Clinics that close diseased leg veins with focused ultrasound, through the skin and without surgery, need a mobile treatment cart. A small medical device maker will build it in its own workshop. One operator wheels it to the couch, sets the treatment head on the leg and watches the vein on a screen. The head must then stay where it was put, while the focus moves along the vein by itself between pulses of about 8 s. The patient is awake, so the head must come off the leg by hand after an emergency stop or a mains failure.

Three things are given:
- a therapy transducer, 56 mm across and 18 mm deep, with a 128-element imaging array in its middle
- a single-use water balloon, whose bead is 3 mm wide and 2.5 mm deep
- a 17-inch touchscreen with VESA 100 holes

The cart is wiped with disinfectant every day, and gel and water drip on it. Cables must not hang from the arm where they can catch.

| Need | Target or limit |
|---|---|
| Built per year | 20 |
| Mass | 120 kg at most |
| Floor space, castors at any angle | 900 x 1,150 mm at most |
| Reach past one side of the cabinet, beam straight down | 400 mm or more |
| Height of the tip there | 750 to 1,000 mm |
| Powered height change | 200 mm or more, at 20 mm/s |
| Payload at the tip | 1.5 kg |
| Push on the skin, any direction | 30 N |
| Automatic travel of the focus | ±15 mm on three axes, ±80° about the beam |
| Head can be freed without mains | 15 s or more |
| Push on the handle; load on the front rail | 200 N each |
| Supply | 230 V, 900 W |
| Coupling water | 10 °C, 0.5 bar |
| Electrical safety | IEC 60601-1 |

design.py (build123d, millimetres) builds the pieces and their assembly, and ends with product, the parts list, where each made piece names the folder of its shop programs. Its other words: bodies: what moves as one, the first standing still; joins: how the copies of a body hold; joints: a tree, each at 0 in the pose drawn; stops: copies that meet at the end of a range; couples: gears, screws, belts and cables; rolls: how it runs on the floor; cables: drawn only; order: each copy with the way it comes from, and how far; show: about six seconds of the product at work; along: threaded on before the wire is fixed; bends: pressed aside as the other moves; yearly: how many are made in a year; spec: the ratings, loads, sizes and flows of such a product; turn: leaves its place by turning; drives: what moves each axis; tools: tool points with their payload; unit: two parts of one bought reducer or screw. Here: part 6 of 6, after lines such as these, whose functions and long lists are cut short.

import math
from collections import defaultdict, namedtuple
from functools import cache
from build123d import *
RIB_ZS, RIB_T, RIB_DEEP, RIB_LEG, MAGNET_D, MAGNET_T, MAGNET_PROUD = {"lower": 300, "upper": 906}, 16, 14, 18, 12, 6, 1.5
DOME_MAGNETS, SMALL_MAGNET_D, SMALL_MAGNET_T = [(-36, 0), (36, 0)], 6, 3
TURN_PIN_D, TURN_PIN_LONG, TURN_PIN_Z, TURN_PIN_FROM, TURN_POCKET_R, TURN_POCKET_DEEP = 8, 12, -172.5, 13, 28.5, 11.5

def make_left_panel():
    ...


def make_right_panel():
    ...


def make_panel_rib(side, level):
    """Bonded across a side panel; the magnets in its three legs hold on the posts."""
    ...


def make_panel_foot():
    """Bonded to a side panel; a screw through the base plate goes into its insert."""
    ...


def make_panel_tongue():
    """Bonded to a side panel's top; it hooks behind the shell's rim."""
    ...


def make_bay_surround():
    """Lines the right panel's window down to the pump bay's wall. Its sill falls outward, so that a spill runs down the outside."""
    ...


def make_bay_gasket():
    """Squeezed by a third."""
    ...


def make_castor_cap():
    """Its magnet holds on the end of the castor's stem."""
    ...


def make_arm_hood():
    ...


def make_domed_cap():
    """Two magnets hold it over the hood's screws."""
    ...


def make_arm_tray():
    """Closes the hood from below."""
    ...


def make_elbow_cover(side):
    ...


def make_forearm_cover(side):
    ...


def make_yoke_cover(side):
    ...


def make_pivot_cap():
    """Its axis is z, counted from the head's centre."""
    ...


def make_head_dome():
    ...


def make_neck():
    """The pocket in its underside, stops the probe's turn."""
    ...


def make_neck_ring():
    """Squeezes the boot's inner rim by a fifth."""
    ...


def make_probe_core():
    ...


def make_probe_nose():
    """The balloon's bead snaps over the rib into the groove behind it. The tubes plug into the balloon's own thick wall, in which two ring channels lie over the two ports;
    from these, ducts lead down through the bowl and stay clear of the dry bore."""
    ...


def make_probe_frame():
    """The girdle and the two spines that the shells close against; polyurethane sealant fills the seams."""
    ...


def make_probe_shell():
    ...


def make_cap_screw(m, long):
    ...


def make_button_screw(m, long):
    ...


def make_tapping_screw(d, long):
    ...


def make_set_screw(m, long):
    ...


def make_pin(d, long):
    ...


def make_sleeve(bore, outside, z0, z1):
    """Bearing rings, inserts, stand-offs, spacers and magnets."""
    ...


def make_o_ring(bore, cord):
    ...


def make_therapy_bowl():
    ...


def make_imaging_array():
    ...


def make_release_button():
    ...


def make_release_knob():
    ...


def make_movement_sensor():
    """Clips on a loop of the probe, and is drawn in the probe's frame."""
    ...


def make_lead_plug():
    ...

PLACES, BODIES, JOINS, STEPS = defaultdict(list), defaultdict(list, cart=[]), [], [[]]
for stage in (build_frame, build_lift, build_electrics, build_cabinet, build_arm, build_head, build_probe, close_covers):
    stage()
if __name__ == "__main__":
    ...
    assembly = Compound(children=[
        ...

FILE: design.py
        *[at * make_neck() for at in PLACES["Neck"]],  # Neck
        *[at * make_neck_ring() for at in PLACES["Neck ring"]],  # Neck ring
        *[at * make_head_dome() for at in PLACES["Head dome"]],  # Head dome
        *[at * make_lead_plug() for at in PLACES["Lead plug"]],  # Lead plug
        *[at * make_probe_nose() for at in PLACES["Probe nose"]],  # Probe nose
        *[at * make_therapy_bowl() for at in PLACES["Therapy bowl"]],  # Therapy bowl
        *[at * make_imaging_array() for at in PLACES["Imaging array"]],  # Imaging array
        *[at * make_probe_core() for at in PLACES["Probe core"]],  # Probe core
        *[at * make_o_ring(45, 1.5) for at in PLACES["O-ring"]],  # O-ring
        *[at * make_probe_frame() for at in PLACES["Probe frame"]],  # Probe frame
        *[at * make_pin(TURN_PIN_D, TURN_PIN_LONG) for at in PLACES["Turn stop pin"]],  # Turn stop pin
        *[at * make_probe_shell() for at in PLACES["Probe shell"]],  # Probe shell
        *[at * make_release_button() for at in PLACES["Release button"]],  # Release button
        *[at * make_release_knob() for at in PLACES["Release knob"]],  # Release knob
        *[at * make_movement_sensor() for at in PLACES["Movement sensor"]],  # Movement sensor
        *[at * make_forearm_cover(1) for at in PLACES["Forearm cover upper"]],  # Forearm cover upper
        *[at * make_yoke_cover(1) for at in PLACES["Yoke cover upper"]],  # Yoke cover upper
        *[at * make_forearm_cover(-1) for at in PLACES["Forearm cover lower"]],  # Forearm cover lower
        *[at * make_yoke_cover(-1) for at in PLACES["Yoke cover lower"]],  # Yoke cover lower
        *[at * make_pivot_cap() for at in PLACES["Pivot cap"]],  # Pivot cap
        *[at * make_elbow_cover(1) for at in PLACES["Elbow cover far"]],  # Elbow cover far
        *[at * make_elbow_cover(-1) for at in PLACES["Elbow cover near"]],  # Elbow cover near
        *[at * make_arm_tray() for at in PLACES["Arm tray"]],  # Arm tray
        *[at * make_arm_hood() for at in PLACES["Arm hood"]],  # Arm hood
        *[at * make_sleeve(0, SMALL_MAGNET_D, 0, SMALL_MAGNET_T) for at in PLACES["Small magnet"]],  # Small magnet
        *[at * make_domed_cap() for at in PLACES["Domed cap"]],  # Domed cap
        *[at * make_left_panel() for at in PLACES["Left panel"]],  # Left panel
        *[at * make_panel_rib(-1, "lower") for at in PLACES["Panel rib lower left"]],  # Panel rib lower left
        *[at * make_sleeve(0, MAGNET_D, 0, MAGNET_T) for at in PLACES["Magnet"]],  # Magnet
        *[at * make_panel_rib(-1, "upper") for at in PLACES["Panel rib upper left"]],  # Panel rib upper left
        *[at * make_right_panel() for at in PLACES["Right panel"]],  # Right panel
        *[at * make_panel_rib(1, "lower") for at in PLACES["Panel rib lower right"]],  # Panel rib lower right
        *[at * make_panel_rib(1, "upper") for at in PLACES["Panel rib upper right"]],  # Panel rib upper right
        *[at * make_panel_tongue() for at in PLACES["Panel tongue"]],  # Panel tongue
        *[at * make_panel_foot() for at in PLACES["Panel foot"]],  # Panel foot
        *[at * make_bay_surround() for at in PLACES["Bay surround"]],  # Bay surround
        *[at * make_bay_gasket() for at in PLACES["Bay gasket"]],  # Bay gasket
        *[at * make_castor_cap() for at in PLACES["Castor cap"]],  # Castor cap
        *[at * make_cap_screw(5, 14) for at in PLACES["Screw M5x14"]],  # Screw M5x14
        *[at * make_cap_screw(4, 10) for at in PLACES["Screw M4x10"]],  # Screw M4x10
        *[at * make_cap_screw(6, 16) for at in PLACES["Screw M6x16"]],  # Screw M6x16
        *[at * make_cap_screw(4, 20) for at in PLACES["Screw M4x20"]],  # Screw M4x20
        *[at * make_cap_screw(6, 40) for at in PLACES["Screw M6x40"]],  # Screw M6x40
        *[at * make_cap_screw(3, 10) for at in PLACES["Screw M3x10"]],  # Screw M3x10
        *[at * make_cap_screw(6, 20) for at in PLACES["Screw M6x20"]],  # Screw M6x20
        *[at * make_cap_screw(5, 25) for at in PLACES["Screw M5x25"]],  # Screw M5x25
        *[at * make_cap_screw(6, 25) for at in PLACES["Screw M6x25"]],  # Screw M6x25
        *[at * make_cap_screw(8, 110) for at in PLACES["Screw M8x110"]],  # Screw M8x110
        *[at * make_cap_screw(4, 8) for at in PLACES["Screw M4x8"]],  # Screw M4x8
        *[at * make_cap_screw(4, 30) for at in PLACES["Screw M4x30"]],  # Screw M4x30
        *[at * make_cap_screw(3, 8) for at in PLACES["Screw M3x8"]],  # Screw M3x8
        *[at * make_button_screw(4, 8) for at in PLACES["Button screw M4x8"]],  # Button screw M4x8
        *[at * make_cap_screw(5, 35) for at in PLACES["Screw M5x35"]],  # Screw M5x35
        *[at * make_tapping_screw(3.5, 13) for at in PLACES["Tapping screw 3.5x13"]],  # Tapping screw 3.5x13
        *[at * make_cap_screw(8, 35) for at in PLACES["Screw M8x35"]],  # Screw M8x35
        *[at * make_cap_screw(6, 130) for at in PLACES["Screw M6x130"]],  # Screw M6x130
        *[at * make_tapping_screw(2.9, 13) for at in PLACES["Tapping screw 2.9x13"]],  # Tapping screw 2.9x13
        *[at * make_button_screw(6, 20) for at in PLACES["Button screw M6x20"]],  # Button screw M6x20
        *[at * make_cap_screw(4, 16) for at in PLACES["Screw M4x16"]],  # Screw M4x16
        *[at * make_cap_screw(5, 20) for at in PLACES["Screw M5x20"]],  # Screw M5x20
        *[at * make_cap_screw(3, 12) for at in PLACES["Screw M3x12"]],  # Screw M3x12
        *[at * make_cap_screw(2.5, 10) for at in PLACES["Screw M2.5x10"]],  # Screw M2.5x10
        *[at * make_cap_screw(3, 25) for at in PLACES["Screw M3x25"]],  # Screw M3x25
        *[at * make_set_screw(3, 8) for at in PLACES["Set screw M3x8"]],  # Set screw M3x8
        *[at * make_set_screw(3, 4) for at in PLACES["Set screw M3x4"]],  # Set screw M3x4
        *[at * make_cap_screw(5, 16) for at in PLACES["Screw M5x16"]],  # Screw M5x16
        *[at * make_tapping_screw(3.5, 16) for at in PLACES["Tapping screw 3.5x16"]],  # Tapping screw 3.5x16
        *[at * make_set_screw(6, 25) for at in PLACES["Set screw M6x25"]],  # Set screw M6x25
        *[at * make_set_screw(5, 6) for at in PLACES["Set screw M5x6"]],  # Set screw M5x6
    ])
